We need a tracked roadheader for a contractor who drives mountain road tunnels. They want nobody at the face: the machine has to cut the rock, pick it up and pass it back into a truck standing behind, all by remote control, with a way to stop it from either side. We'd build four a year.

From one stand it should cut a face 6.5 m high and 8 m wide at its widest, reach 0.25 m below its own tracks, and bite at least 0.5 m into the face without driving forward. Give it 200 kW of installed cutting power, and let it work against 50 kN across the head anywhere in that reach. It should load 2.5 m³ of loose rock a minute over a truck side 2.2 m high. The site gives us 1,000 V three-phase with 350 kW to draw, from a point up to 200 m behind the face, and water for the dust. Keep it under 62 t with an average ground pressure below 0.17 MPa. It has to climb a 1 in 6 ramp, and with the boom level it must pass a gauge 3.7 m wide and 4.6 m high, over everything that sticks out.

You know our shop: heavy plate, welding and line boring. The lathe won't take work of 650 mm or more, and the round grinder takes off only 0.5 mm a side, so buy in what doesn't suit us. Expect water, dust, falling stones and rough handling, and remember that repairs happen in the tunnel.

**Design reasoning**

**1. What the face asks of the machine**

Three loads size most of it: 50 kN across the head at full reach, the boom's own weight (about 10 t, estimated, acting some 3 m from its pivot), and lift cylinders stalled in rock. I take 55 t for the whole machine, an estimate from roadheaders of the 200 kW class, or 540 kN.

**2. An axial head, driven in line**

A transverse head needs an angle drive at the boom's tip. An axial head lets motor, gears and spindle share one axis inside round tubes, so I choose that. The bought water-cooled motor gives 200 kW at 1470 rpm. Two planetary stages of 7 and 4.75 bring that to 44 rpm and about 41 kN m after losses. At the picks' 0.48 m radius that is 85 kN.

- The second stage has four planets: 41 / 4.75 / 0.072 / 4 = 30 kN a mesh. Sun and planets are carburised 20MnCr5 with ground teeth. I estimate a flank safety of only about 1.1 under shock.
- A splined quill takes the torque to the head. Its 134 mm root sees 16 × 41 × 10⁶ / (π × 134³) = 87 MPa.
- The 29 picks each cut a line of their own, five of them on the face. Their holders are slotted behind, so that a drift drives a worn pick out.

**3. Biting forward without driving**

Sliding only the head would need a long sliding spline under full torque. Instead motor, gearbox and nose slide as one unit, 650 mm, pushed by two cylinders with 2 × π/4 × 100² × 21 MPa = 330 kN. The price is a heavier slide, and cable and hose that must follow in a loose spiral.

The slide tube runs in bronze shoes at two stations 1020 mm apart. With 50 kN at the extended tip, and weight left out, the front pair carries 50 × (5435 − 1696) / 1020 = 183 kN, or 5.5 MPa on its projected area. Lift cylinders stalled in rock put 903 / 5.435 = 166 kN on the tip, which makes it about 600 kN, or 18 MPa. The tube is too big for our lathe, so it is bought cold-sized at 660.4 mm and ground to 659.6, which is 0.4 mm a side.

**4. Lifting and slewing the boom**

The pivot stands 2.87 m high on a riser pinned to the turret. The boom moves from −30° to +55°. One lift cylinder in the middle would block the hoses, so two of 210 mm bore stand outside the boom. Each pushes 727 kN.

| Boom | Lever | Available | Weight plus 50 kN at the tip |
|---|---|---|---|
| +55° | 378 mm | 550 kN m | 441 kN m |
| level | 621 mm | 903 kN m | 566 kN m |
| −30° | 557 mm | 810 kN m | 527 kN m |

For slewing, a toothed ring would turn endlessly, but ±37° covers the width. Two cylinders, one pushing and one pulling, have no teeth to take the shocks. At the end of travel the tip stands 6.99 m from the slew axis, so the cut asks 349 kN m. Bores of 160 mm would give 422 × 0.477 + 289 × 0.532 = 355 kN m there, which leaves almost nothing for friction. So I take 180 mm, for 534 × 0.477 + 401 × 0.532 = 468 kN m. On the same oil they slew at 3.8° a second, where the smaller ones would reach 5°.

With the boom at 55° and slewed fully out, full pressure could tip the machine. Only the sideways part of the push tips it: 468 / 4.83 × 7.2 × cos 37° = 557 kN m, against the 621 − 190 = 431 that hold it. At 30° the boom's weight lies further out and takes 98 × (1.55 + 3 × cos 30°) × sin 37° = 245, but the push tips with only 319 against the 376 left. The controller reads the boom's angle from the lift cylinders, and lowers the slewing pressure evenly from 21 MPa at 30° to 12.5 MPa at 55°; without its signal the valve stays at 12.5. At 55° that leaves 279 kN m for the 242 that the cut asks, and tips with 332. Straight ahead, where the levers are longest, it tips with 531 against 621. It comes closest at about 40° up and 20° to the side, with 470 against 492. That is too close for estimated weights: machine and boom must be weighed up from their parts before release, and the pressure set lower if they fall short. There is room for it, as the cut at 40° asks at most 292 of the 392 kN m there.

The wall that anchors the cylinders bridges the chain conveyor. If it only rests on the frame's sides, the bridge bends with 463 × 0.345 − 534 × 0.230 = 37 kN m. A bridge 150 mm deep in 51 mm plate would see 573 MPa and yield. It is 250 mm deep and 76 mm thick, and sees 153 MPa; the rock has as much room under it as in the frame's portals.

**5. Getting the rock from floor to truck**

Star wheels have fewer joints. I take gathering arms because their claws reach 0.7 m from the crank pin while the disc is only 640 mm across. Each 6 kN m motor gives 6 / 0.215 = 28 kN at its crank. The apron is 3.1 m wide, so it clears the way for tracks 2.9 m wide.

One conveyor from apron to truck couldn't change its discharge height without moving the apron. So there are two:

- A scraper chain runs straight through the frame, under the turret, in a trough 700 mm wide. At 1 m/s the required rate is a bed 2.5 / 60 / 0.7 = 60 mm deep, against flights 51 mm high and sides of 205 mm.
- A cleated belt takes over in a hopper, and two cylinders lift it by 16°. The lowest part over the truck is then the belt's gear motor, 2.5 m up.

**6. Standing and driving**

Shoes 600 mm wide bear over 3.07 m between the wheels: 540 kN / (2 × 0.6 × 3.07) = 0.147 MPa. Each final drive gives 80 kN m, so the pair pulls at least 2 × 80 / 0.375 = 427 kN. A 1 in 6 ramp with a tenth of the weight as rolling drag needs 142 kN.

A side force of 50 kN at 7.2 m tips with 360 kN m. Weight holds with 540 × 1.15 = 621 kN m about a track's middle, less about 190 when the boom is slewed fully out. Two rear supports steady the tail.

**7. Power, oil and water**

Cutter, pump, belt and control supply are rated at 200 + 132 + 11 + 5 = 348 kW. The motors' losses come on top, so the pump's power limiter is set to 110 kW. With an estimated efficiency of 94% for the two large motors and 90% for the belt's, the draw is 213 + 117 + 12 + 5 = 347 kW. A cable dragged along would soon be cut by stones, so a reel on the left lays out and takes up 230 m. A wound cable cools badly: it must be paid out before cutting, and a probe in the coil opens the breaker at 80 °C.

Loading takes 2 × 63 + 79 = 205 l/min from a pump of 210. A second pump, of 160 l/min, serves boom and travel. Counterbalance valves hold the cylinders. If the belt were lowered on an obstacle at 21 MPa, each of its cylinders would push with 165 kN, and their brackets could yield. A reducing valve therefore keeps lowering to 10 MPa, or 79 kN, less than the 99 kN with which each one lifts. Water passes the pump motor, the cutter motor and a jacket round the nose before it reaches the spray bar, so it cools first and lays dust after.

Boom hoses go up through the slewing bearing, then loop under the pivot between clamps. The switchgear has the left housing and the oil the right one. Stop buttons on both sides, pull cords along the belt and the receiver's stop channel all drop the contactors and the valve supply.

**8. Making four a year**

- Frame, turret, boom, apron and conveyors: S355 plate, cut and welded. Pin bores are left small and line-bored after welding, because the welds pull.
- Surfaces that rock slides on, such as apron deck, lip, claws and trough floor: 450 HB wear steel, preheated for welding.
- Head shell: sand-cast steel. Its rounded, thick-walled form suits a casting, and one standing core leaves the inside open at the wide end.
- Joint pins: 42CrMo4, turned, induction-hardened and ground. The arms that swing on them have greased bronze bushes.
- Gear case: a stack of ground plates. Dowel holes are drilled and reamed through whole bolted packs, so no precise hole spacing is needed from plate to plate.
- Bought: twelve cylinders, track groups, final drives, slewing bearing, motors, pumps, valves, switchgear and sensors.

**9. Order of assembly and service**

1. Weld the frame with its housings; bolt on the crawlers; pin on the rear supports.
2. Bolt on turret and slewing bearing; pin on riser, boom and lift cylinders.
3. Build the cutter unit on the bench from the nose backward, grinding its shims to suit, and slide it into the boom from the front.
4. Pin on the apron, slide in the chain conveyor, then fit the gatherers.
5. Fit belt conveyor, reel, switchgear, pump set, decks, masts and side panels.

Joint pins have a cap at one end and a puller thread in the head. The side panels lift off on sling threads.

**10. Check against the brief**

| Target | Verdict |
|---|---|
| Face 6.5 × 8 m | met: about 7.35 × 8.9 m |
| 0.25 m below tracks | met: 0.34 m, extended |
| Bite 0.5 m | met: 0.65 m |
| 200 kW cutting | met at the motor |
| 50 kN across the head | lift met; slew met before friction, 468 against 349 kN m, and 279 against 242 with the boom at 55°; to be tested |
| 2.5 m³/min | to be tested |
| Truck side 2.2 m | met: 2.5 m |
| 1,000 V, 350 kW, 200 m | voltage and 230 m of cable met; draw to be tested, 347 kW with estimated motor losses; if it is over, the pump's limiter must be set lower |
| 62 t, 0.17 MPa | met on the estimate: 55 t, 0.147 MPa; to be weighed |
| 1 in 6 | drive met; grip to be tested |
| Gauge 3.7 × 4.6 m | met: 3.34 m over reel handle and final drive, 4.15 m over the antenna, with the belt lowered |
| Remote control, stop from either side | provided; to be tested |
| Water, dust, stones, repairs in the tunnel | gaskets, cable glands, steel covers and pins that can be pulled are drawn; sealing and stone impact to be tested |

One weak spot I accept: gear-case plates that are a matched set. Three stay open:

- The thin margin on the second gear stage needs a full gear calculation, and wider gears if it fails.
- A loading pump with 2% to spare must be checked against the motors' leakage, or go up a size.
- The machine relies on a pressure limit not to tip when it slews with the boom high. A wrong angle signal would defeat it, so it needs a second, independent limit, which isn't in the model yet.

design.py (build123d, millimetres) builds the pieces and their assembly, and ends with product, the parts list, where each made piece names the folder of its shop programs. Its other words: bodies: what moves as one, the first standing still; joins: how the copies of a body hold; joints: a tree, each at 0 in the pose drawn; loops: pins that close a linkage; couples: gears, screws, belts and cables; rolls: how it runs on the floor; cables: drawn only; order: each copy with the way it comes from, and how far; show: about six seconds of the product at work; along: threaded on before the wire is fixed; digs: goes into the ground; yearly: how many are made in a year; spec: the ratings, loads, sizes and flows of such a product; drives: what moves each axis; tools: tool points with their payload; tolerances: datums, sizes and fits that matter, by piece. Part 1 of 8:

FILE: design.py
"""Crawler roadheader with an axial pick head, gathering apron, two conveyors and a cable reel.

x runs to the tail and is 0 at the front of the side housings; the left side is -y. Copy 1 of a pair is the left one.
"""

import math
from collections import defaultdict, namedtuple
from functools import cache
from itertools import combinations

from build123d import *


# ---- Stock
T3, T5, T6, T10, T13, T16, T19, T25, T32, T38, T51, T76, T102 = 3.04, 4.76, 6.35, 9.53, 12.7, 15.88, 19.05, 25.4, 31.75, 38.1, 50.8, 76.2, 101.6
RAIL_D, RAIL_WALL, RAIL_BEND = 33.7, 3.2, 110  # 1 inch pipe
PITCH = {4: 0.7, 10: 1.5, 12: 1.75, 16: 2, 20: 2.5, 24: 3}
TAP_DRILL = {4: 3.3, 10: 8.5, 12: 10.2, 16: 14, 20: 17.5, 24: 21}
CLEAR = {4: 4.5, 10: 11, 12: 13.5, 16: 17.5, 20: 22, 24: 25}
HEXAGON = {10: (16, 6.4), 12: (18, 7.5), 16: (24, 10), 20: (30, 12.5), 24: (36, 15)}  # ISO 4017: across flats, head height
CLAMP_HOLE = 6.6  # holds a plate down while it is bored
FOOT = 8  # flange under each bought box
FITTED = 20.5  # for M20 bolts that also locate
NIPPLE_THREAD, GREASE_HOLE, NUT_HEIGHT = 12, 6, 14.8

# ---- Pins: diameter, head, a lug's thickness, the gap between the lugs, the standard lug's height, width and nose, and the flat on the head
Pin = namedtuple("Pin", "d head lug gap height width nose flat")
MAIN = Pin(100, 140, T51, T102 + 2, 180, 260, 115, 56)
RAM = Pin(80, 110, T38, T76 + 2, 130, 220, 95, 44)
LINK = Pin(50, 80, T25, T51 + 2, 90, 160, 60, 30)
PIN_HEAD, PIN_PLAY, PIN_FLOAT, MAIN_BUSH, RAM_BUSH, BUSH_GRIP = 15, 0.2, 0.6, 130, 100, 0.08
KEEPER, KEEPER_PLAY, PIN_CENTRE, CRANK_SEAT, CRANK_GRIP = (20, 60), 0.3, 16, 82, 0.06

# Greased eyes: the rim's radius, and the direction of the nipple
Greased = namedtuple("Greased", "rim angle")
PIVOT_EYE, SUPPORT_EYE, APRON_EYE, BELT_EYE = Greased(135, 180), Greased(120, 180), Greased(110, 45), Greased(90, 120)
CRANK_EYE, ROCKER_EYES = Greased(125, 262), (Greased(105, 180), Greased(80, 0))

# ---- Main frame
FRAME_IN, FRAME_OUT = 730, 730 + T51
FRAME_FRONT, FRAME_REAR, TAIL_END = -680, 2400, 4420
FLOOR_Z, TOP_Z = 300, 1830
SIDE_TOP = TOP_Z - T76
TUNNEL = 410  # half the width of the conveyor's way
PORTAL_X = (FRAME_FRONT, 330)
ANCHOR_X, TAIL_WALL_X, HORN_Z = 1930, 3570, 2570

# ---- Crawlers
TRACK_Y, SHOE_WIDTH, SHOES = 1150, 600, 46
AXLE_Z, SPROCKET_X, IDLER_X = 420, 2200, -870
TREAD_R, LINK_HEIGHT, SHOE, GROUSER = 290, 85, 20, 25
RAIL_IN, RAIL_OUT = 45, 95  # the chain's rails, from the track's middle
ROLLER_X, ROLLER_R = [-420 + 345 * k for k in range(7)], 90
ROLLER_Z = AXLE_Z - TREAD_R + ROLLER_R
ROLLER_BOLTS = [(x, y) for x in (-62, 62) for y in (-170, 170)]
CARRIER_X, CARRIER_Z, CARRIER_R = (-100, 1470), 780, 70
BEAM_IN = FRAME_OUT + T76
BEAM_OUT = 2 * TRACK_Y - BEAM_IN
BEAM_HALF = TRACK_Y - BEAM_IN - T25
BEAM_FRONT, BEAM_REAR, BEAM_TOP, SOLE_Z, SOLE_IN = -990, 1765, 650, 265, 130
BEAM_LOW, BEAM_NOSE, ARCH_X = SOLE_Z - 25, -560, (-260, 400)
PAD_X, PAD_Z, PAD_BOLTS = (-170, 1300), 475, [(x, z) for x in (-170, 0, 170) for z in (-85, 85)]
RECOIL_X, IDLER_BOLTS, IDLER_SLIDE = 1290, [(-900, AXLE_Z), (-790, AXLE_Z)], 100
SLOT_SLEEVE = (34.925, 4.76, T25 + 0.8)  # longer than the face is thick, so that its bolt leaves the yoke free to slide
HATCH, HATCH_BOLTS = (1170, 505), [(-80, 0), (80, 0)]
SPROCKET_TEETH, DRIVE_SPIGOT, HUB_D, DRIVE_RING_D = 23, 360, 460, 558.8
STAY_Y, DRIVE_ROOT = TRACK_Y - SOLE_IN - T25, BEAM_REAR + T51 - SPROCKET_X

# ---- Turret and riser
SLEW_X, SLEW_RANGE = -150, (-37, 37)
TURRET_Z, CHEEK_LOW, CHEEK_TOP, CHEEK_REAR = 1950, 1880, 2250, -280
TURRET_FRONT, TURRET_DECK_Z = -880, 2180  # the closed box between the cheeks
SLEW_RAM_Y, SLEW_RAM_Z = 640, TURRET_Z + T51 + MAIN.gap / 2
HOSE_WAY, SOCKET_WAY, TURRET_DRUM_D = 400, 92, 838.2
SLEW_RINGS, SEAT_WIDTH, SEAT_DEPTH = (930, 1110), 110, 1.5  # the rings' outsides, which centre them in seats that are milled after welding
RISER_PINS = [(-1010, 2280), (-1140, 1590)]
PIVOT, LIFT_BASE = (-1700, 2870), (-1770, 2250)
RISER_BACK_X, RISER_CHIN = -1300, [(-1720, 1955), (-1440, 1600)]
HOSE_GUIDES = [((-740, 726, 1900), 48), ((-1460, 674, 2010), 88), ((-1530, 674, 2590), 178)]  # where the lift hoses pass, and their direction there; they cross the cheek ahead of the housings' reach
HOSE_LANES, CABLE_LANE, LINES_Z = {-90: 19, -50: 19, 0: 25, 50: 19, 90: 19}, -200, 2265  # the boom's lines side by side: y, and each hose's size
CHIN_CLAMP_AT, BOOM_CLAMP_S, BOOM_CABLE_H, CLAMP_DEPTH, PIGTAIL_S = 340, 340, 10, 40, (500, 1380)

# ---- Boom: s runs from the pivot toward the head, h square to it
BOOM_ANGLE, LIFT_RANGE, STROKE = 55, (-85, 0), 650
BOOM_HALF, BOOM_BOTTOM, AXIS_H = 430, -600, -200
BOOM_IN = BOOM_HALF - T32
LIFT_Y = BOOM_HALF + T76 + T102 / 2
BOOM_OUT = LIFT_Y + T102 / 2
RISER_IN = LIFT_Y + MAIN.gap / 2
BOOM_REAR, BOOM_FRONT, LUG_END, BELLY_END = 230, 2640 + T51, 700, 2400
BOOM_TOP = [(BOOM_REAR, 124), (1880, 254)]
LIFT_END = (1947, -236)
GUIDE_S = (1620, BOOM_FRONT - T51)
SOFFIT = [(LUG_END, -165), (1760, -55)]
CHEEK_COVER = (2520, -165)
HOOD_Y, HOOD_LINE, HOOD_LUG = 570, [(190, 400), (320, 495), (1590, 470)], (165, 270)
FIN_Y, FIN_LINE = 340, [(970, 900), (1460, 715)]
SHOE_LINE_WAY, GREASE_BLOCK_AT = (1712, -345), (1745, 395)  # the lower rear shoe is greased by a hose from a block under the left side
RAM_COVER_AT, RAM_COVER_LENGTH, RAM_COVER_Y, RAM_COVER_HEIGHT = 1395, 250, 335, 175  # along the boom's top
RAM_COVER_BOLTS = [(s, side * (RAM_COVER_Y + 45)) for s in (50, RAM_COVER_LENGTH - 50) for side in (-1, 1)]

# ---- Cutter unit, which slides in the boom
TUBE_D, SLIDE_D, COLLAR_D, GEAR_D, SPACER_BORE = 660.4, 659.6, 762, 644, 556
SHOE_D, SHOE_PLAY, SHOE_NIPPLE, WIPER = 790, 1, Greased(395, 50), 8
TUBE_S, COLLAR_S, MOTOR_PLATE_S, NOSE_END = 900, 2830, 3080, 4030
CASE_PLATE, MOTOR_SPACER, THICK_SPACER, THIN_SPACER, SECOND_RING, NOSE_FLANGE = 50, 15.5, 37.6, 12, 101, 75.4  # the gear case's plates, ground on both faces
CASE_S = MOTOR_PLATE_S + CASE_PLATE
RING1_S = CASE_S + MOTOR_SPACER
DAM_S = RING1_S + CASE_PLATE + THICK_SPACER
RING2_S = DAM_S + T3 + THIN_SPACER
NOSE_S = RING2_S + SECOND_RING
DOWEL_D, STACK_HOLE = 25, 21
Stage = namedtuple("Stage", "module sun planet ring width planets")
FIRST, SECOND = Stage(5, 18, 45, 108, 50, 3), Stage(6, 24, 33, 90, 100, 4)
QUILL_MODULE, QUILL_TEETH, BACKLASH, SPLINE_PLAY, RING2_ROOT_R = 4, 36, 0.5, 0.1, 2
RACEWAY_D, NEEDLE_BORE, NEEDLE_D, NEEDLE_WIDTH, NEEDLE_SEAT = 89.99, 90.04, 110, 25, 109.98  # NK 90/25 needle roller bearing: on an h5 pin, in an M6 bore
PLANET_PIN_HEAD, PLANET_PIN_SEAT, PLANET_PIN_GRIP, WASHER_ROOM, END_PLAY, THRUST_PIN_D = 5, 88, 0.07, 3.2, 0.3, 40
NOSE_D, NOSE_LENGTH = 609.6, NOSE_END - NOSE_S - NOSE_FLANGE
GEAR_SLEEVE_D, SKID_S = 673.1, 3195
OIL_PLUG_ANGLES, BREATHER_ANGLE, PLUG_SUNK = (30, 0, -90), 120, 1  # filler, level and drain
GREASE_ANGLE, GREASE_R, END_SHIM, O_RING = 150, 280, T5, (4, 191, 3)  # the O-ring's cord; its groove's diameter and depth
BREATHER_WAY = (18, 70, 274, 12)  # its thread's length and its depth; the radius and the size of the hole that meets it
JACKET_SEAM, SEAM_GAP, BAFFLE_ANGLE, STUB_ANGLES, STUB, STUB_Z, STUB_HOLE = 5, 0.3, 135, (127, 143), (22.225, 3, 50), 60, 22.5
HOUSING_S, HOUSING_END, CROWN_S, HOUSING_SKIRT = 4190, 4508, 4560, 22
BEARING_BORE, BEARING_D, BEARING_WIDTH, SEAL_BORE, SEAL_WIDTH = 200, 310, 70, 280, 15  # 32040 tapered roller bearing
FRONT_BEARING_S = HOUSING_END - SEAL_WIDTH - 2 - BEARING_WIDTH
SPINDLE_BORE, SPINDLE_PILOT, SHIM, RETAINER = 158.75, (180, 8), 1.3, 24
SHELL_S, SHELL_CORNER, CROWN_D, CROWN_PLUG_D = 4140, 138, 320, 170
SHELL = [(345, 0), (335, CROWN_S + T76 + T25 - SHELL_S)]  # the head's outside: radius, length
SHELL_MOUTH, SHELL_FACE = 302, 80
SPIRALS, ATTACK, HOLDER_D, HOLDER_LENGTH, HOLDER_CHAMFER, PICK_D, PICK_SHANK, PICK_GAUGE = 3, 45, 82.55, 95, 6, 38.1, 68, 80
SIDE_PICKS, FIRST_PICK, SIDE_STEP, CORNER_PICKS, CORNER_TURN = 14, (120, -66), (19, 9), 16, 10  # from line to line: along the axis, and round it
FACE_PICKS = [(20, 343), (48, 192), (76, 45), (104, 264), (132, 129)]  # the radius that the tip cuts, and the holder's angle
DRIFT_SLOT = (26, HOLDER_LENGTH - PICK_SHANK + 3)  # its width, and where it ends, behind the shank
VANE_TILT, VANE_S = 17, 4290
GUARD_Y, GUARD_TOP, GUARD_WALL_S, TELE_Y, TELE_BASE_S = 300, 465, 3040, 150, 1750
WATER_WAY, WATER_S, WATER_ANGLE, WATER_R = 32, 2945, 123, 465  # the motor's water leaves through the collar, and turns forward at this radius

# ---- Apron: u runs rearward along its deck from the rear edge, w square to it
APRON_ORIGIN, APRON_SLOPE, APRON_RANGE = (-1480, 790), 10, (-10, 2.7)
APRON_HINGE, APRON_ARM_Y = (FRAME_FRONT - MAIN.height, 620), 560
APRON_TIP, SLOT_HALF, SLOT_U, RIB_U = -2630, 371, -1560, -1630
LIP, SHOULDER, BOW_U, BELLY_SLOPE, BELLY_U = (-1850, 1400), (-1240, 1490), -830, 12.8, -1480
APRON_WALL_U, APRON_BOTTOM, APRON_RAM_Y, APRON_RAM_BASE, APRON_RAM_END = -130, -400, 940, (-690, 1360), (-25, 330)
DISC, DISC_D, DISC_W, CRANK = (-1030, 770), 640, 19, 215
DISC_COUNTERBORE = (34, 22)
CRANK_ANGLE, ARM_TAIL, ROCKER_POST = 130, (-680, 780), (-450, 1340)
GATHER_PLATE_W = -80 - T25
CLAWS = [(180, 250, 450), (97, 230, 300)]  # direction on the right arm, root from the crank pin, length

# ---- Chain conveyor: s runs from the foot axle to the head shaft
FOOT_AXLE, CHAIN_SLOPE, CHAIN_LENGTH = (-1420, -165), 13.7, 7100
TROUGH_HALF, TROUGH_TOP, TROUGH_BOTTOM, TROUGH_JOINTS = 350, 300, -185, (1550, 5450)
CHAIN_PITCH, CHAIN_ROLLER, CHAIN_PLATE, CHAIN_INSIDE, CHAIN_HALF = 100, 36, 50, 37, 40  # ISO 1977 M160 conveyor chain with small rollers, 150 links
CHAIN_TEETH, CHAIN_TIP, CHAIN_HUB = 8, 142, (139.7, 120)
CHAIN_R = CHAIN_PITCH / 2 / math.sin(math.pi / CHAIN_TEETH)
CHAIN_H = CHAIN_R * math.cos(math.pi / CHAIN_TEETH)  # the links lie round a wheel as a polygon: CHAIN_R to their pins, this to their middles
FLOOR_H, FLIGHT, FLIGHT_PITCH, BOOT_H, PAN_S = 95, 50, 5 * CHAIN_PITCH, 110, 200
FOOT_DRUM, AXLE_D, SHAFT_D, KEY = 300, 60.325, 88.9, (25, 14, 110)  # DIN 6885 key
KEYWAY, KEY_END, FOOT_BUSH, DRIVE_FLANGE = 9, 20, (76, 70), 22
FOOT_BODY_D, FOOT_RIB_D, FOOT_SEAL, FOOT_PORT = 177.8, 225, (82.55, 9.53), (55, 26)  # inch shaft seal; the grease port's place along the drum, and its depth
BOOT_DRAIN, BOOT_DRAIN_S, BOOT_DRAIN_Y = 36, 45, (-280, -170, 170, 280)
TAKE_UP, JACK_H, JACK_GAP, JACK_LENGTH, SHOE_HALF = 35, 16, 45, 120, 45  # chain and belt are tightened by jack screws, this far each way
TAKE_UP_REAR, TAKE_UP_CLAMPS = -305, [(-235, -110), (-235, 110), (-90, 215), (90, 215)]
SLIDE_PIN, SLIDE_Y = (FRAME_REAR + LINK.height, 1240), 250

# ---- Belt conveyor: s runs from its hinge to the tail
BELT_HINGE, BELT_SLOPE, BELT_RANGE = (TAIL_WALL_X + RAM.height, 1000), 8, (0, 16)
BELT_IN, BELT_WIDTH, BELT_THICK, DRUM_D, DRUM_LENGTH = 470, 800, 10, 323.85, 900
BELT_OUT = BELT_IN + T19
DRUM_S, BELT_JOINT, BELT_END, SIDEWALL = (380, 5750), 3300, 6650, (30, 40)
BELT_TOP, BELT_BOTTOM = 70, -210
IMPACT_S, IDLER_S, IDLER_D = [670 + 190 * k for k in range(4)], [1530 + 730 * k for k in range(6)], 108
IDLER_H = (DRUM_D - IDLER_D) / 2
TIE_S, RAM_TIE_S, FLANGE_S, FLANGE_WIDTH = (1400, 2600, 3800, 5000), (990, 1110), (620, 5030), 70
HOPPER_BACK, HOPPER_LINER, PLOUGH_S = [(450, 195), (230, 640)], [(350, 200), (BELT_IN, 330)], (620, 880)
NIP_GUARD_H, NIP_GUARD_END, TAIL_GUARD_S, TAIL_GUARD_BOLTS = (55, 215), 6080, (150, 1230), (200, 690, 1180)
CORD_OUT = FLANGE_WIDTH + 50  # how far the pull cord stands off the beam
CORD_LOOP = [(15, 25), (12, 35), (0, 35), (-5, 24), (0, 12), (14, 11), (60, 11)]  # its end is tied round the anchor's eye
CHEVRON, CHEVRON_PITCH, CHEVRON_ANGLE = (16, 15, 320), 500, 30
BELT_RAM_Y, BELT_RAM_S, BELT_SHELF_H, BELT_RAM_TOP = 630, 1050, -100, (4330, HORN_Z - LINK.height)
SCAFFOLD_D, SCAFFOLD_WALL, SCAFFOLD_S, SCAFFOLD_H, SCAFFOLD_RAIL, SCAFFOLD_BRACE = 48.3, 3.2, (4900, 6490), 1150, 2150, 1150
RAIL_H, BRACE_H, BRACE_END, RAIL_CLAMP_S, COUPLER = 790, 900, 85, (5570, 6010), (68, 60, SCAFFOLD_D + 6)
COUPLER_BORE = SCAFFOLD_D - 0.08  # with its bolt drawn up

# ---- Rear supports
SUPPORT_Y, SUPPORT_PIVOT, SUPPORT_RAM_BASE, SUPPORT_RAM_END, SUPPORT_RANGE = 1340, (3040, 440), (3310, 920), (4230, 820), (0, 35)
SUPPORT_SOLE = [(4080, 340), (4560, 690)]

# ---- Cable reel
REEL, REEL_R, REEL_RING, REEL_SPOKES, REEL_ARCS = (5400, 1850), 955, 38.1, 12, 6
REEL_Y, REEL_DISC_D, REEL_CORE_D, REEL_CAP_D, REEL_CAP = (950, 1550), 1230, 914.4, 762, 125
SPOKE_D, SPOKE_SEAT = 31.75, REEL_DISC_D / 2 - 8
CABLE_ENTRY, CABLE_H = (24, 10, 80), 45  # the window in the core: degrees round it, from and to
REEL_POST_D, REEL_POST_Z = 190.5, (1080, 1400)
REEL_ARM_BOLTS = [(3985 + 80 * i, 1290 + 180 * k) for i in (-1, 0, 1) for k in (-1, 0, 1) if i or k]
REEL_BEAM, REEL_BEAM_Z, REEL_BEAM_X, REEL_BEAM_Y, GUIDE_TILT, GUIDE_LENGTH = 152.4, 765, (4780, 6230), 1375, 24, 1400
BOW_CENTRE, BOW_R, BOW_ARC, BOW_ROLLERS, BOW_WIDTH, CABLE_D = (-275, 1000), 380, 75, 7, 140, 58  # the fairlead bends the cable's middle to BOW_R

# ---- Housings and decks
HOUSE_OUT, HOUSE_LENGTH, HOUSE_Z, ROOF_Z, ROOF_FRONT = 1450, 2200, 1010, 2320, -130
HOUSE_IN, HOUSE_WALL = HOUSE_Z + T19, HOUSE_OUT - T6
DECK_Z, DECK_HALF, BACK_Y = ROOF_Z + T13, 850, 810
CORNER = [(T13, 860), (100, BACK_Y)]  # the housings' inner corners are cut back, 65 mm clear of the turret at full slew
ROOF_NOTCH = [(ROOF_FRONT, 1030), (-15, 960)]  # and the roofs', 40 mm clear of the lift hoses
PANEL_SCREWS = [(x, z) for x in (60, 600, 1600, 2140) for z in (1075, 2215)]
FRONT_CABLE_WAYS = [(40, (1100, 1600)), (100, (930, 1565))]  # for the lamp's lead, and for the cutter's cable or its water hose
END_CABLE_WAYS = [(340, 270, 60, (1030, 1265)), (500, 110, 50, (1110, 2225))]  # width, height, corner, middle
ROOF_CABLE_WAY, EARTH_STUD = (70, 700, 950), (2560, 1330)
# On the left these ways are sealed round their cables. Each cable: its diameter, and where it lies from the way's middle
LOW_ENTRIES = {"supply": (45, -100, 35), "belt": (22, 100, 85), "left stop": (8, -45, 100), "right stop": (8, -20, 100), "left lift": (12, 15, 95), "right lift": (12, 45, 95),
               "sensors": (14, 135, 50), "left cord": (8, 70, 45), "right cord": (8, 95, 45)}
HIGH_ENTRIES = {"pump": (36, 160, 0), "valves": (14, 105, 0), "pilots": (14, 210, 0), "lamp": (8, 10, 10), "beacons": (8, 60, 10), "receiver": (8, -40, 10)}
GLAND_ENTRIES = {40: {"lamp": (8, 0, 0)}, 100: {"cutter": (50, 0, 0)}, 70: {"computer": (14, -10, 0), "horn": (8, 14, 8), "tower": (8, 14, -8)}}
GLAND_GRIP = {40: 2, 70: 4, 100: 4}  # how much larger than its hole
DECK_BOLTS = [(x, y) for x in (130, 1100, 2140) for y in (-823, 823)]
REAR_END, REAR_Z, SHELF_Z, SHELF_X = 3660, 1060, 1890, (2480, 3860)
RACK_X, RACK_Y, RACK_Z = (2570, 3820), (830, 1410), 2480
RACK_POSTS = [*((x, y) for x in RACK_X for y in RACK_Y), (2946, 1010)]
PLATFORM_Z, PLATFORM_X = 2520, (-990, ROOF_FRONT - 10)
LADDER_X, LADDER_WIDTH, LADDER_FOOT, RUNGS, RUNG_PITCH, LADDER_TIES = 1115, 340, 620, 6, 300, (1250, 2130)
HANDRAIL_X, RAIL_Y, RAIL_TOP, RAIL_MID = (840, 1470), 1420, 3220, 2785
FRONT_RAIL, REAR_RAIL = (-100, 440, 700), (1570, 1845, 2090)
HANDRAIL_Y, HANDRAIL_BOLTS, HANDRAIL_TIE = (-1600 + REAR_RAIL[1] - REAR_RAIL[0], -1600), [(-42, -1385), (42, -1385)], 110
GASKET, GASKET_GAP, LEDGE_X, PANEL_HANDLE_AT, PANEL_EYES_AT = 9, T6, (400, 1700), (2110, 1500), [(70, 1220), (2130, 1220)]
DOOR, PANEL_RIB, SLING_POINTS = (30, HOUSE_LENGTH - 30, 1130, 2170), 30, [(330, 2240), (1870, 2240)]
MAST, MAST_LEG, MAST_HEIGHT, MAST_FEET, MAST_HEAD, MAST_SPAN = (280, 1220), 63.5, 1590, 170, 45, 100
MAST_BOLTS = [(x, y) for x in (-110, 110) for y in (-158, 158)]
TOWER_X, TOWER_Y, TOWER_TOP = (1460, 1780), (-720, -280), 3590
MAST_SHELF, RAIL_GAP, RIGHT_RAIL_SHIFT = 290, 0.05, 230
CONSOLE_X, CONSOLE_Y, CANOPY_Z, CANOPY_END = (1830, 2160), (-1230, -900), 3330, 2500
BOARD, BOARD_HOLES, BOARD_SPACER = (160, 100, 1.6), [(x, y) for x in (-74, -20, 74) for y in (-44, 44)], 10
BOARD_OUTPUTS = {name: (71, 16 * (k - 2)) for k, name in enumerate(("Left lamp", "Right lamp", "Horn", "Beacons", "Tower"))}
BOARD_INPUT, MAIN_FUSE, FUSE_X, FUSE_PEG = (14, 43), (-58, 26), -38, 11.25

# ---- Bought boxes on two bolts: length, width, height, and where each stands on its plate
Unit = namedtuple("Unit", "size spots")
CONTACTOR = Unit((300, 320, 240), [(330, 1950), (760, 1950)])
STARTER = Unit((180, 260, 190), [(1130, 1950)])
BELT_STARTER = Unit((180, 200, 160), [(1430, 1950)])
PLC = Unit((380, 150, 130), [(1880, 2000)])
SAFETY_RELAY = Unit((90, 110, 115), [(1620, 1620)])
SUPPLY = Unit((160, 130, 125), [(1330, 1620)])
BOARD_AT = (1930, 1620)
TRANSFORMER = Unit((380, 300, 380), [(500, -1130)])
INERTIAL = Unit((220, 200, 160), [(1500, -1130)])
PUMP_AT, PUMP_LENGTH, PUMP_AXIS, PUMP_MOTOR_D, PUMP_BED = (1045, 1120), 1850, 310, 500, 20
PUMP_BOLTS = [(x, y) for x in (-800, -270, 270, 800) for y in (-282, 282)]
TANK_X, TANK_Y, TANK_Z = (430, 2150), (830, 1400), 1760  # 520 litres, over the pumps
SUCTION_AT, DRAIN_AT, TANK_PORT, STANDPIPE, SUCTION_VALVE, TANK_GASKET = (1420, 1120), (2060, 1120), 80, 60, 70, 2.5
MANHOLE, MANHOLE_SIZE, MANHOLE_BOLTS = (1100, 1120), (420, 340), [(x, y) for x in (-235, -80, 80, 235) for y in (-195, -65, 65, 195) if abs(x) > 200 or abs(y) > 100]
RETURN_FILTER, FILTER_BOWL = Unit((200, 200, 140), [(1900, 1120)]), (130, 400)
SENSOR_BOX = Unit((130, 160, 70), [(2270, 1790)])
CORD_SWITCH = Unit((140, 110, 140), [(5250, -70)])
BREAKER = Unit((500, 420, 610), [(2950, -1170)])
WATER_SET = Unit((640, 380, 460), [(2950, 1130)])
PILOT_BANK = Unit((760, 300, 300), [(3200, -1200)])
VALVE_BANK, VALVE_SECTIONS = Unit((920, 280, 230), [(3100, -1170)]), 9
COOLER = Unit((900, 360, 620), [(3170, 1120)])
BEACON = Unit((150, 150, 400), [(3730, -1300), (3730, -1050)])
COMPUTER = Unit((790, 600, 940), [(570, -300)])
RADIO = Unit((230, 400, 690), [(1190, -450)])
SCANNER = Unit((210, 300, 610), [(-15, -520)])
SIGNAL_TOWER = Unit((80, 80, 1020), [(2080, -1330)])
HORN = Unit((110, 110, 130), [(1750, -1340)])
CAMERA = Unit((150, 110, 110), [(1130, -500), (1880, -500)])
LAMP_BOX = Unit((260, 200, 110), [(1400, -480)])
JUNCTION = Unit((320, 120, 860), [(1490, -1000)])
ANTENNA = Unit((60, 60, 1820), [(-20, 1330)])
DOME = Unit((130, 130, 270), [(0, 0)])
MAST_LIGHT = Unit((70, 70, 90), [(0, 0)])
STATUS_LAMP = Unit((80, 80, 150), [(1580, -650)])
DISPLAY = Unit((350, 380, 40), [(1575, 3350)])
RECEIVER = Unit((160, 200, 390), [(2290, -1075)])
STOP_BOX = Unit((110, 190, 80), [(2510, 1420)])
WORK_LAMP = Unit((200, 190, 170), [(1300, 1590)])
PRISMS = Unit((250, 330, 90), [(0, 1380)])
SPRAY_BAR = Unit((380, 90, 110), [(0, 300)])
CLEAT, CLEAT_ANGLE = Unit((100, 90, 90), [(0, 295)]), -40
COIL_SENSOR, SENSOR_ANGLE = Unit((70, 60, 50), [(0, 300)]), -140


# ================================================================ Sketches, features and places

def circle_of(count, radius, start=0):
    return [(radius * math.cos(a := math.radians(start + 360 * k / count)), radius * math.sin(a)) for k in range(count)]


def square_of(side):
    return [(x, y) for x in (-side / 2, side / 2) for y in (-side / 2, side / 2)]


def moved(spots, by):
    return [(x + by[0], y + by[1]) for x, y in spots]


def turned(point, angle, about=(0, 0)):
    x, y, a = point[0] - about[0], point[1] - about[1], math.radians(angle)
    return about[0] + x * math.cos(a) - y * math.sin(a), about[1] + x * math.sin(a) + y * math.cos(a)


def slope(a, b):
    return math.degrees(math.atan2(b[1] - a[1], b[0] - a[0]))


def on_line(line, x):
    (x0, y0), (x1, y1) = line
    return x, y0 + (y1 - y0) * (x - x0) / (x1 - x0)


def feet(unit, spots=None):
    """The two bolts of each bought box."""
    return [(x, y + way * (unit.size[1] / 2 + 22)) for x, y in spots or unit.spots for way in (-1, 1)]


def eye(centre, radius):
    """In an outline: the edge runs round this circle."""
    return (*centre, radius, "eye")


def outline(*nodes):
    """A flat shape through corners (x, y), rounded corners (x, y, radius) and eyes."""
    pairs = list(zip(nodes, nodes[1:] + nodes[:1]))
    hand = 1 if sum(a[0] * b[1] - a[1] * b[0] for a, b in pairs) >= 0 else -1
    runs = []
    for a, b in pairs:
        ra, rb = (hand * node[2] if len(node) == 4 else 0 for node in (a, b))
        chord = Vector(b[0] - a[0], b[1] - a[1])
        way, k = chord.normalized(), (ra - rb) / chord.length
        normal = way * k + Vector(way.Y, -way.X) * math.sqrt(1 - k * k)
        runs.append([Vector(*a[:2]) + normal * ra, Vector(*b[:2]) + normal * rb])
    ways, arcs = [(end - start).normalized() for start, end in runs], []
    for k, node in enumerate(nodes):
        if len(node) == 3:
            back = node[2] * math.tan(math.radians(ways[k - 1].get_angle(ways[k])) / 2)
            runs[k - 1][1], runs[k][0] = runs[k - 1][1] - ways[k - 1] * back, runs[k][0] + ways[k] * back
        if len(node) > 2:
            arcs.append(Edge.make_tangent_arc(runs[k - 1][1], ways[k - 1], runs[k][0]))
    face = Face(Wire([*(Edge.make_line(*run) for run in runs), *arcs]))
    return face if face.normal_at().Z > 0 else -face


def oblong(x0, x1, y0, y1, radius=0):
    return outline(*[(x, y, radius) if radius else (x, y) for x, y in ((x0, y0), (x1, y0), (x1, y1), (x0, y1))])


def fold(line, t, radius=None):
    """The section of a sheet that is bent along the line, its metal on the left; the inside radius is 1.5 t unless it is given."""
    points, radius = [Vector(*p) for p in line], radius or 1.5 * t
    ways = [(b - a).normalized() for a, b in zip(points, points[1:])]
    lefts = [Vector(-w.Y, w.X) for w in ways]
    near, far = [line[0]], [tuple(points[0] + lefts[0] * t)[:2]]
    for k in range(1, len(ways)):
        left_turn = ways[k - 1].cross(ways[k]).Z > 0
        corner = points[k] + (lefts[k - 1] + lefts[k]) * (t / (1 + lefts[k - 1].dot(lefts[k])))
        near.append((*line[k], radius + t * left_turn))
        far.append((corner.X, corner.Y, radius + t * (not left_turn)))
    return outline(*near, line[-1], tuple(points[-1] + lefts[-1] * t)[:2], *far[::-1])


def teeth(module, count, inner=False, start=0, play=BACKLASH):
    """An involute gear's outline; inner: the opening of a ring gear or of a splined hub; play: what comes off each tooth."""
    pitch, pressure = module * count / 2, math.radians(20)
    base = pitch * math.cos(pressure)
    low, high = (pitch - 0.85 * module, pitch + 1.25 * module) if inner else (pitch - 1.25 * module, pitch + module)
    involute = lambda angle: math.tan(angle) - angle
    half = lambda r: math.degrees((math.pi * module / 2 + (play if inner else -play)) / (2 * pitch) + involute(pressure) - involute(math.acos(min(1, base / r))))
    foot = max(low if inner else low + 0.55 * module, base)
    radii = [foot + (high - foot) * k / 4 for k in range(5)]
    slimmer = lambda up: math.exp(-(0.02 + 0.2 * up) * max(0, count - 21))  # more teeth, a smaller fillet
    fillet = [(low + up * module, half(low + up * module) + math.degrees(out * slimmer(up) * module / low)) for up, out in ((0, 0.42), (0.05, 0.235), (0.16, 0.12), (0.34, 0.045))]
    root = half(foot) if inner else fillet[0][1]
    edges = []
    for k in range(count):
        middle = start + 360 * k / count
        for way in (-1, 1):
            flank = [turned((r, 0), middle + way * half(r)) for r in radii]
            edges += [Edge.make_three_point_arc(*flank[:3]), Edge.make_three_point_arc(*flank[2:])]
            if foot > low and inner:
                edges.append(Edge.make_line(turned((low, 0), middle + way * root), flank[0]))
            elif not inner:  # the root as the hob leaves it
                curve = [turned((r, 0), middle + way * angle) for r, angle in fillet]
                edges += [Edge.make_three_point_arc(*curve[:3]), Edge.make_three_point_arc(*curve[2:], flank[0])]
        edges.append(Edge.make_line(turned((high, 0), middle - half(high)), turned((high, 0), middle + half(high))))
        edges.append(Edge.make_three_point_arc(*(turned((low, 0), middle + a) for a in (root, 180 / count, 360 / count - root))))
    face = Face(Wire(edges))
    return face if face.normal_at().Z > 0 else -face


def sun_spline(stage):
    """The opening that takes a sun's end."""
    return teeth(stage.module, stage.sun, inner=True, play=2 * SPLINE_PLAY - BACKLASH)


def quill_spline(inner=False):
    return teeth(QUILL_MODULE, QUILL_TEETH, inner, play=SPLINE_PLAY)


def half_section(*points):
    """A section for revolving about z, from (radius, z) corners."""
    return Plane.XZ * outline(*points)


BASE = (Align.CENTER, Align.CENTER, Align.MIN)


def rod(d, z0, z1, spots=((0, 0),), mode=Mode.ADD):
    with Locations(*[(x, y, z0) for x, y in spots]):
        Cylinder(d / 2, z1 - z0, align=BASE, mode=mode)


def bar(d, start, end, mode=Mode.ADD):
    way = Vector(end) - Vector(start)
    with Locations(Plane(start, z_dir=way)):
        Cylinder(d / 2, way.length, align=BASE, mode=mode)


def block(x0, x1, y0, y1, z0, z1, mode=Mode.ADD):
    with Locations((x0, y0, z0)):
        Box(x1 - x0, y1 - y0, z1 - z0, align=Align.MIN, mode=mode)


def holes(d, spots=((0, 0),)):
    rod(d, -4000, 4000, spots, Mode.SUBTRACT)


def bores(d, spots, top):
    """Bored through, with a lead-in at the top face."""
    with Locations(*[(x, y, top) for x, y in spots]):
        CounterSinkHole(d / 2, d / 2 + 1, depth=top + 1, counter_sink_angle=90)


def tapped(size, spots, face, depth, way=-1):
    """Blind threads from the face at that z; way -1 goes down."""
    for d, deep in ((size, depth), (TAP_DRILL[size], depth + 3 * PITCH[size])):
        rod(d, *sorted((face, face + way * deep)), spots, Mode.SUBTRACT)


def drilled(d, mouth, way, depth, reamed=0):
    """A blind hole that ends in the drill's point; reamed: what the reamer takes off its diameter."""
    with Locations(Plane(mouth, z_dir=way)):
        Cylinder(d / 2, depth, align=BASE, mode=Mode.SUBTRACT)
        with Locations((0, 0, depth)):
            Cone((d - reamed) / 2, 0, 0.3 * (d - reamed), align=BASE, mode=Mode.SUBTRACT)


def grease_way(centre, greased, bore, t):
    """From a nipple on an eye's rim to its bush."""
    rim, angle = greased
    at = lambda r: (*turned((centre[0] + r, centre[1]), angle, centre), t / 2)
    bar(10, at(rim - NIPPLE_THREAD), at(rim + 1), Mode.SUBTRACT)
    bar(TAP_DRILL[10], at(bore / 2 - 2), at(rim), Mode.SUBTRACT)


def radial(d, angle, z, r0, r1):
    """A hole square to the z axis, between two radii."""
    bar(d, *((*turned((r, 0), angle), z) for r in (r0, r1)), Mode.SUBTRACT)


def rolled(d, t, length, gap=SEAM_GAP):
    """A plate rolled to a ring; its seam, that many degrees wide, lies toward +x."""
    revolve(Rot(0, 0, gap / 2) * half_section((d / 2 - t, 0), (d / 2, 0), (d / 2, length), (d / 2 - t, length)), revolution_arc=360 - gap)


def slot(at, width, play):
    """Along x, that far each way."""
    window(outline(*(eye((at[0] + way * play, at[1]), width / 2) for way in (-1, 1))))


def window(shape):
    extrude(shape, 400, both=True, mode=Mode.SUBTRACT)


def pipe(d, wall, length):
    rod(d, 0, length)
    holes(d - 2 * wall)


def box_tube(w, h, wall, z0, z1):
    extrude(Pos(0, 0, z0) * oblong(-w / 2, w / 2, -h / 2, h / 2, 2 * wall), z1 - z0)
    extrude(Pos(0, 0, z0) * oblong(wall - w / 2, w / 2 - wall, wall - h / 2, h / 2 - wall, wall), z1 - z0, mode=Mode.SUBTRACT)


def mitre(z, angle, keep):
    """Cuts through the axis at z, rising toward +x by the angle. keep 1: what lies above stays."""
    split(bisect_by=Plane((0, 0, z), z_dir=(-math.sin(math.radians(angle)), 0, math.cos(math.radians(angle)))), keep=Keep.TOP if keep > 0 else Keep.BOTTOM)


def bent_pipe(corners):
    with BuildLine(mode=Mode.PRIVATE) as path:
        FilletPolyline(*corners, radius=RAIL_BEND)
    start = Plane(corners[0], z_dir=Vector(corners[1]) - Vector(corners[0]))
    sweep(start * Face(Wire.make_circle(RAIL_D / 2), [Wire.make_circle(RAIL_D / 2 - RAIL_WALL)]), path=path.wire())


def boxed(unit, height=None, edge=8):
    """A bought box: its foot with two holes, and its case."""
    length, width, tall = unit.size
    extrude(oblong(-min(length / 2, 60), min(length / 2, 60), -width / 2 - 40, width / 2 + 40, 10), FOOT)
    holes(CLEAR[12], feet(unit, [(0, 0)]))
    extrude(oblong(-length / 2, length / 2, -width / 2, width / 2, edge), height or tall)


SIDES = (-1, 1)
HERE, FLIP, UPRIGHT = Location(), Rot(180, 0, 0), Rot(90, 0, 0)


def standing(y, t, at=(0, 0), angle=0):
    """A plate in the x-z plane that fills y to y + t."""
    return Pos(at[0], y + t, at[1]) * UPRIGHT * Rot(0, 0, angle)


def pair(y, t, at=(0, 0), angle=0, frame=HERE):
    """Left and right: plates that fill y to y + t from the middle."""
    return [frame * standing(low, t, at, angle) for low in (-y - t, y)]


def outward(side, y, at=(0, 0)):
    """At y from the middle, with z pointing out on that side."""
    return Pos(at[0], side * y, at[1]) * Rot(-90 * side, 0, 0)


def across(x, y=0, z=0):
    """A plate in the y-z plane, thick toward +x."""
    return Location(Plane((x, y, z), x_dir=(0, 1, 0), z_dir=(1, 0, 0)))


def both_across(x, t):
    """Left and right: one y-z plate, drawn for the right side."""
    return [Pos(x + t, 0, 0) * Rot(0, 0, 180) * across(0), across(x)]


def both_level(z, t):
    """Left and right: one level plate, drawn for the right side."""
    return [Pos(0, 0, z + t) * FLIP, Pos(0, 0, z)]


def along(a, b, y=0):
    """A plate that lies on the line a to b of the x-z plane, thick toward its left."""
    return Pos(a[0], y, a[1]) * Rot(0, -slope(a, b), 0)


def bolted(place, spots, z, under=False):
    """Places at the spots, each with x pointing away from the middle."""
    return [place * Pos(x, y, z) * Rot(0, 0, slope((0, 0), (x, y))) * (FLIP if under else HERE) for x, y in spots]


def fork(pin, place):
    """Two standard lugs; the place is at the pin's middle, x toward their feet and z along the pin."""
    return [place * Pos(0, 0, z) for z in (-pin.gap / 2 - pin.lug, pin.gap / 2)]


def grip(pin):
    return pin.gap + 2 * pin.lug


def facet(a, b, c):
    """A plate's place through three points, and the points as it sees them."""
    plane = Plane(a, x_dir=Vector(b) - Vector(a), z_dir=(Vector(b) - Vector(a)).cross(Vector(c) - Vector(a)))
    return Location(plane), [tuple(plane.to_local_coords(Vector(p)))[:2] for p in (a, b, c)]


def flat(place, point):
    """x and z of a point that is given in a frame's own x-z plane."""
    p = (place * Pos(point[0], 0, point[1])).position
    return p.X, p.Z


# ---- The frames of the moving links
TURRET = Pos(SLEW_X, 0, 0)
BOOM = Pos(PIVOT[0], 0, PIVOT[1]) * Rot(0, BOOM_ANGLE, 0) * Rot(0, 0, 180)
APRON = Pos(APRON_ORIGIN[0], 0, APRON_ORIGIN[1]) * Rot(0, -APRON_SLOPE, 0)
FOOT_AT = flat(APRON, FOOT_AXLE)
TROUGH = Pos(FOOT_AT[0], 0, FOOT_AT[1]) * Rot(0, -CHAIN_SLOPE, 0)
BELT = Pos(BELT_HINGE[0], 0, BELT_HINGE[1]) * Rot(0, -BELT_SLOPE, 0)


def axial(s):
    """On the cutter's axis, z toward the head."""
    return BOOM * across(s, 0, AXIS_H)


# ---- Bolt circles
DRIVE_BOLTS, SPROCKET_BOLTS = circle_of(16, 210, 11.25), circle_of(16, 258)
INNER_RING_BOLTS, OUTER_RING_BOLTS = circle_of(30, 410, 6), circle_of(30, 515, 6)
SHOE_BOLTS = [turned((365, 0), a) for a in range(20, 161, 20)]
STACK_BOLTS, COLLAR_BOLTS, MOTOR_BOLTS = circle_of(12, 298, 15), circle_of(18, 356), circle_of(6, 240)
REAR_DOWELS, FRONT_DOWELS, COLLAR_DOWELS = circle_of(3, 298), circle_of(3, 298, 60), circle_of(2, 356, 10)
CROWN_BOLTS, RETAINER_BOLTS = circle_of(5, 118, 21), circle_of(12, 91)
GATHER_BOLTS, DISC_BOLTS = square_of(270), circle_of(4, 90, 45)
BEARING_BOLTS, GEARCASE_BOLTS = square_of(187), [(x, y) for x in (-290, 290) for y in (-170, 30)]  # UCF218 flange
CHAIN_MOTOR_BOLTS, REEL_DRIVE_BOLTS, REEL_HUB_BOLTS, LID_SCREWS = square_of(260), square_of(320), circle_of(6, 170), circle_of(16, 368)

# ---- Cylinders: bore, rod, tube, pin, where the tube starts and ends, its two eyes, and the turn that works it
Ram = namedtuple("Ram", "bore rod tube pin start end base tip pivot turns")
TELE_LUG = along(*BOOM_TOP) * Pos(TELE_BASE_S - BOOM_REAR, 0, T25 + LINK.height)
TELE_BASE = flat(TELE_LUG, (0, 0))
LIFT_RAM = Ram(210, 110, 238, MAIN, 380, 1380, LIFT_BASE, flat(BOOM, LIFT_END), PIVOT, tuple(-a for a in LIFT_RANGE))
SLEW_RAM = Ram(180, 90, 210, MAIN, 200, 1170, (ANCHOR_X - MAIN.height, SLEW_RAM_Y), (SLEW_X, SLEW_RAM_Y), (SLEW_X, 0), SLEW_RANGE)
TELE_RAM = Ram(100, 63, 127, LINK, 150, 1000, TELE_BASE, (GUARD_WALL_S - LINK.height, TELE_BASE[1]), None, None)
APRON_RAM = Ram(140, 70, 165, RAM, 150, 660, APRON_RAM_BASE, flat(APRON, APRON_RAM_END), APRON_HINGE, tuple(-a for a in APRON_RANGE))
SUPPORT_RAM = Ram(160, 90, 185, MAIN, 190, 730, SUPPORT_RAM_BASE, SUPPORT_RAM_END, SUPPORT_PIVOT, tuple(-a for a in SUPPORT_RANGE))
BELT_RAM = Ram(100, 63, 127, LINK, 130, 800, BELT_RAM_TOP, flat(BELT, (BELT_RAM_S, BELT_SHELF_H + T38 + LINK.height)), BELT_HINGE, BELT_RANGE)


def travel(ram):
    """How far the rod can go in and out from where it stands."""
    if ram.pivot is None:
        return [0, STROKE]
    change = [math.dist(ram.base, turned(ram.tip, a, ram.pivot)) - math.dist(ram.base, ram.tip) for a in ram.turns]
    return [math.floor(min(change)) - 2, math.ceil(max(change)) + 2]


def ram_places(ram, y, frame=HERE):
    return [frame * standing(side * y, 0, ram.base, slope(ram.base, ram.tip)) for side in SIDES]


# ================================================================ Standard parts and pins

@cache
def make_bolt(size, length):
    flats, head = HEXAGON[size]
    with BuildPart() as p:
        extrude(outline(*circle_of(6, flats / math.sqrt(3))), head)
        rod(size, -length, 0)
    return p.part

@cache
def make_cap_screw(size, length):
    with BuildPart() as p:
        rod({4: 7, 10: 16}.get(size, 1.5 * size), 0, size)
        rod(size, -length, 0)
        extrude(Pos(0, 0, size) * outline(*circle_of(6, 0.46 * size)), -size / 2, mode=Mode.SUBTRACT)
    return p.part


@cache
def make_dowel(length):
    with BuildPart() as p:
        rod(DOWEL_D + 0.02, 0, length)
        chamfer(edges().filter_by(GeomType.CIRCLE), 1)
    return p.part


def headed_pin(pin):
    r, length = (pin.d - PIN_PLAY) / 2, grip(pin) + PIN_FLOAT
    revolve(half_section((0, -PIN_HEAD), (pin.head / 2 - 3, -PIN_HEAD), (pin.head / 2, 3 - PIN_HEAD), (pin.head / 2, 0), (r, 0), (r, length - 3), (r - 3, length), (0, length)))
    block(pin.flat, pin.head, -pin.head, pin.head, -PIN_HEAD, 0, Mode.SUBTRACT)
    tapped(20, [(0, 0)], length, 36)
    tapped(PIN_CENTRE, [(0, 0)], -PIN_HEAD, 36, 1)  # for a puller


@cache
def make_main_pin():
    with BuildPart() as p:
        headed_pin(MAIN)
    return p.part


@cache
def make_ram_pin():
    with BuildPart() as p:
        headed_pin(RAM)
    return p.part


@cache
def make_link_pin():
    with BuildPart() as p:
        headed_pin(LINK)
    return p.part


@cache
def make_crank_pin():  # its thicker seat is pressed into the disc or the arm
    seat, r, length = (CRANK_SEAT + CRANK_GRIP) / 2, (RAM.d - PIN_PLAY) / 2, grip(RAM) - PIN_FLOAT
    with BuildPart() as p:
        revolve(half_section((0, 0), (seat - 2, 0), (seat, 2), (seat, T76), (r, T76), (r, length - 3), (r - 3, length), (0, length)))
        tapped(20, [(0, 0)], length, 36)
    return p.part


@cache
def make_keeper():  # lies against the flat on a pin's head, so that the pin can't turn
    with BuildPart() as p:
        extrude(oblong(0, KEEPER[0], -KEEPER[1] / 2, KEEPER[1] / 2), T13)
    return p.part


@cache
def make_main_cap():
    with BuildPart() as p:
        rod(MAIN.head, 0, T13)
        holes(CLEAR[20])
    return p.part


@cache
def make_ram_cap():
    with BuildPart() as p:
        rod(RAM.head, 0, T13)
        holes(CLEAR[20])
    return p.part


@cache
def make_link_cap():
    with BuildPart() as p:
        rod(LINK.head, 0, T13)
        holes(CLEAR[20])
    return p.part


def bush(seat, bore, length):
    pipe(seat + BUSH_GRIP, (seat + BUSH_GRIP - bore) / 2, length)
    chamfer(edges().filter_by(GeomType.CIRCLE), 1)


@cache
def make_main_bush():
    with BuildPart() as p:
        bush(MAIN_BUSH, MAIN.d, T102)
        bar(GREASE_HOLE, (0, 0, T102 / 2), (MAIN_BUSH, 0, T102 / 2), Mode.SUBTRACT)
    return p.part


@cache
def make_ram_bush():
    with BuildPart() as p:
        bush(RAM_BUSH, RAM.d, T76)
        bar(GREASE_HOLE, (0, 0, T76 / 2), (RAM_BUSH, 0, T76 / 2), Mode.SUBTRACT)
    return p.part


@cache
def make_grease_nipple():
    with BuildPart() as p:
        extrude(outline(*circle_of(6, 11 / math.sqrt(3))), 3.5)
        rod(10, -5.5, 0)
        rod(6.5, 0, 10.5)
    return p.part


@cache
def make_nut():
    with BuildPart() as p:
        extrude(outline(*circle_of(6, HEXAGON[16][0] / math.sqrt(3))), NUT_HEIGHT)
        holes(16)
    return p.part


def entry_holes(entries):
    for d, *spot in entries.values():
        holes(d, [spot])


def make_gland(hole):
    with BuildPart() as p:
        rod(hole + 14, 0, 4)
        rod(hole + GLAND_GRIP[hole], -T13, 0)
        entry_holes(GLAND_ENTRIES[hole])
    return p.part


def cable_window(way, grow=0):
    width, height, corner, _ = way
    return oblong(-width / 2 - grow, width / 2 + grow, -height / 2 - grow, height / 2 + grow, corner + grow)


def make_edge_trim(way):
    with BuildPart() as p:
        extrude(cable_window(way, 7), 4)
        extrude(cable_window(way, 0.4), -T13)
        window(cable_window(way, -4))
    return p.part


def make_transit(way, entries):
    with BuildPart() as p:
        extrude(cable_window(way, 12), 8)
        extrude(cable_window(way, 0.4), -T13)
        entry_holes(entries)
    return p.part


@cache
def make_earth_lug():
    with BuildPart() as p:
        extrude(outline(eye((0, 0), 13), (30, -7), (30, 7)), 3)
        bar(14, (22, 0, 7.5), (55, 0, 7.5))
        holes(13)
    return p.part


def standard_lug(pin):
    extrude(outline(eye((0, 0), pin.nose), (pin.height, -pin.width / 2), (pin.height, pin.width / 2)), pin.lug)
    bores(pin.d, [(0, 0)], pin.lug)
    holes(CLAMP_HOLE, [(0.7 * pin.height, way * 0.3 * pin.width) for way in SIDES])


@cache
def make_main_lug():
    with BuildPart() as p:
        standard_lug(MAIN)
    return p.part


@cache
def make_ram_lug():
    with BuildPart() as p:
        standard_lug(RAM)
    return p.part


@cache
def make_link_lug():
    with BuildPart() as p:
        standard_lug(LINK)
    return p.part


def ram_eye(ram, x, way):
    """An eye with its spherical bearing, and the neck that leads to tube or rod."""
    width, radius = ram.pin.gap - 3.6, 0.75 * ram.pin.d + 14
    extrude(outline(eye((x, 0), radius), (x + way * (radius + 25), -way * ram.rod / 2), (x + way * (radius + 25), way * ram.rod / 2)), width / 2, both=True)
    return width, radius + 25


@cache
def make_barrel(ram):
    with BuildPart() as p:
        width, neck = ram_eye(ram, 0, 1)
        block(neck - 10, ram.start, -ram.rod / 2, ram.rod / 2, -width / 2, width / 2)
        bar(ram.tube, (ram.start, 0, 0), (ram.end, 0, 0))
        bar(min(ram.tube + 14, 244), (ram.end - 70, 0, 0), (ram.end, 0, 0))  # gland
        if ram is LIFT_RAM:  # a guard strip and the counterbalance valve, on the outer side
            block(ram.start + 180, ram.end, -55, 55, 0, ram.tube / 2 + 18)
            block(ram.start + 20, ram.start + 150, -60, 60, 0, ram.tube / 2 + 85)
            rod(30, ram.tube / 2 + 85, ram.tube / 2 + 103, moved(square_of(64), (ram.start + 85, 0)))  # its cartridges
        if ram is APRON_RAM:  # a guard on top
            block(ram.start + 30, ram.end, -ram.tube / 2 - 18, 0, -60, 60)
        bar(ram.bore, (ram.start + 39.8, 0, 0), (ram.start + 110.2 + travel(ram)[1] - travel(ram)[0], 0, 0), Mode.SUBTRACT)
        bar(ram.rod + 0.2, (ram.start + 60, 0, 0), (ram.end, 0, 0), Mode.SUBTRACT)
        holes(ram.pin.d)
    return p.part


@cache
def make_piston_rod(ram):
    length, piston = math.dist(ram.base, ram.tip), ram.start + 40 - travel(ram)[0]
    with BuildPart() as p:
        width, neck = ram_eye(ram, length, -1)
        shoulder = neck - 10 if ram.rod <= width else 2 * ram.pin.d  # a thick rod ends clear of the lugs
        bar(ram.rod, (piston, 0, 0), (length - shoulder, 0, 0))
        if ram.rod > width:
            bar(width - 2, (length - shoulder - 10, 0, 0), (length - neck + 10, 0, 0))
        bar(ram.bore - 0.2, (piston, 0, 0), (piston + 70, 0, 0))
        holes(ram.pin.d, [(length, 0)])
    return p.part


# ================================================================ Main frame

@cache
def make_frame_side():
    with BuildPart() as p:
        extrude(outline((FRAME_FRONT, FLOOR_Z), (FRAME_REAR, FLOOR_Z), (FRAME_REAR, SHELF_Z), (ANCHOR_X + T76, 2200), (ANCHOR_X + T76, SIDE_TOP), (-150, SIDE_TOP),
                        (-480, 1670, 100), (-600, 1500, 100), (-600, 1270, 60), (FRAME_FRONT, 1190)), T51)
        holes(CLEAR[24], [spot for x in PAD_X for spot in moved(PAD_BOLTS, (x, PAD_Z))])
        window(oblong(-300, -120, 1500, 1620, 40))  # cable and hose ways
        window(oblong(2205, 2352, 1020, 1620, 40))
        holes(12, feet(SENSOR_BOX))
    return p.part


@cache
def make_frame_floor():
    with BuildPart() as p:
        extrude(oblong(FRAME_FRONT, FRAME_REAR, -FRAME_IN, FRAME_IN), T38)
        window(oblong(700, 1900, -300, 300, 120))  # lets spill fall out
    return p.part


@cache
def make_portal():
    with BuildPart() as p:
        extrude(outline((-FRAME_IN, FLOOR_Z + T38), (FRAME_IN, FLOOR_Z + T38), (FRAME_IN, 1450), (450, SIDE_TOP), (-450, SIDE_TOP), (-FRAME_IN, 1450)), T51)
        window(oblong(-TUNNEL, TUNNEL, 420, 1640, 50))
        holes(180, [(-570, 1150), (570, 1150)])  # hose ways
    return p.part


def slewing_seat(d, z):
    extrude(Pos(0, 0, z) * Face(Wire.make_circle(d / 2 + 0.05), [Wire.make_circle(d / 2 - SEAT_WIDTH)]), SEAT_DEPTH, both=True, mode=Mode.SUBTRACT)


@cache
def make_frame_top():
    with BuildPart() as p:
        extrude(outline((600, -FRAME_OUT), (600, FRAME_OUT), (0, FRAME_OUT), (-400, 570, 200), (-660, 250, 200), (-660, -250, 200), (-400, -570, 200), (0, -FRAME_OUT)), T76)
        holes(HOSE_WAY)
        holes(CLEAR[24], INNER_RING_BOLTS)
        holes(SOCKET_WAY, OUTER_RING_BOLTS[2::5])  # for a socket on the outer ring's bolts, as the turret is slewed over them
        for side in SIDES:  # and on the slew pins'
            window(outline(eye((0, side * math.hypot(*OUTER_RING_BOLTS[0])), SOCKET_WAY / 2), eye((0, side * SLEW_RAM_Y), 55)))
        holes(CLAMP_HOLE, circle_of(4, 280, 45))
        slewing_seat(SLEW_RINGS[0], T76)
    return p.part


@cache
def make_rear_wall():
    with BuildPart() as p:
        extrude(outline((-FRAME_IN, FLOOR_Z + T38), (FRAME_IN, FLOOR_Z + T38), (FRAME_IN, SIDE_TOP), (TUNNEL, SIDE_TOP), (TUNNEL, 1370, 50), (-TUNNEL, 1370, 50), (-TUNNEL, SIDE_TOP), (-FRAME_IN, SIDE_TOP)), T38)
    return p.part


@cache
def make_anchor_wall():  # takes the slew cylinders
    with BuildPart() as p:
        extrude(outline((-FRAME_OUT, SIDE_TOP), (-TUNNEL, SIDE_TOP), (-TUNNEL, 2040, 60), (TUNNEL, 2040, 60), (TUNNEL, SIDE_TOP), (FRAME_OUT, SIDE_TOP), (FRAME_OUT, 2290), (-FRAME_OUT, 2290)), T76)
    return p.part


@cache
def make_ram_bracket():
    with BuildPart() as p:
        extrude(outline((FRAME_OUT, 1060), (APRON_RAM_Y + 110, 1220), (APRON_RAM_Y + 110, 1480), (FRAME_OUT, 1480)), T51)
    return p.part


@cache
def make_ram_gusset():
    back = APRON_RAM_BASE[0] + RAM.height + T51
    with BuildPart() as p:
        extrude(outline((back, FRAME_OUT), (back + 340, FRAME_OUT), (back + 340, FRAME_OUT + 20), (back + 20, APRON_RAM_Y + 110), (back, APRON_RAM_Y + 110)), T25)
    return p.part


@cache
def make_tail_side():
    with BuildPart() as p:
        extrude(outline((FRAME_REAR, 600), (3500, 600), (4120, 1040), (4120, 1900, 100), (TAIL_END, 2400), (TAIL_END, HORN_Z), (4180, HORN_Z), (3700, 2250, 200), (3500, SHELF_Z, 150), (FRAME_REAR, SHELF_Z)), T38)
        holes(24, REEL_ARM_BOLTS)
        window(oblong(2620, 3220, 1150, 1470, 70))  # hose and cable way
        holes(90, [BELT_RAM_TOP])  # the pin goes in here
    return p.part


@cache
def make_tail_wall():
    with BuildPart() as p:
        extrude(oblong(T38 - FRAME_OUT, FRAME_OUT - T38, 700, 1250), T38)
    return p.part
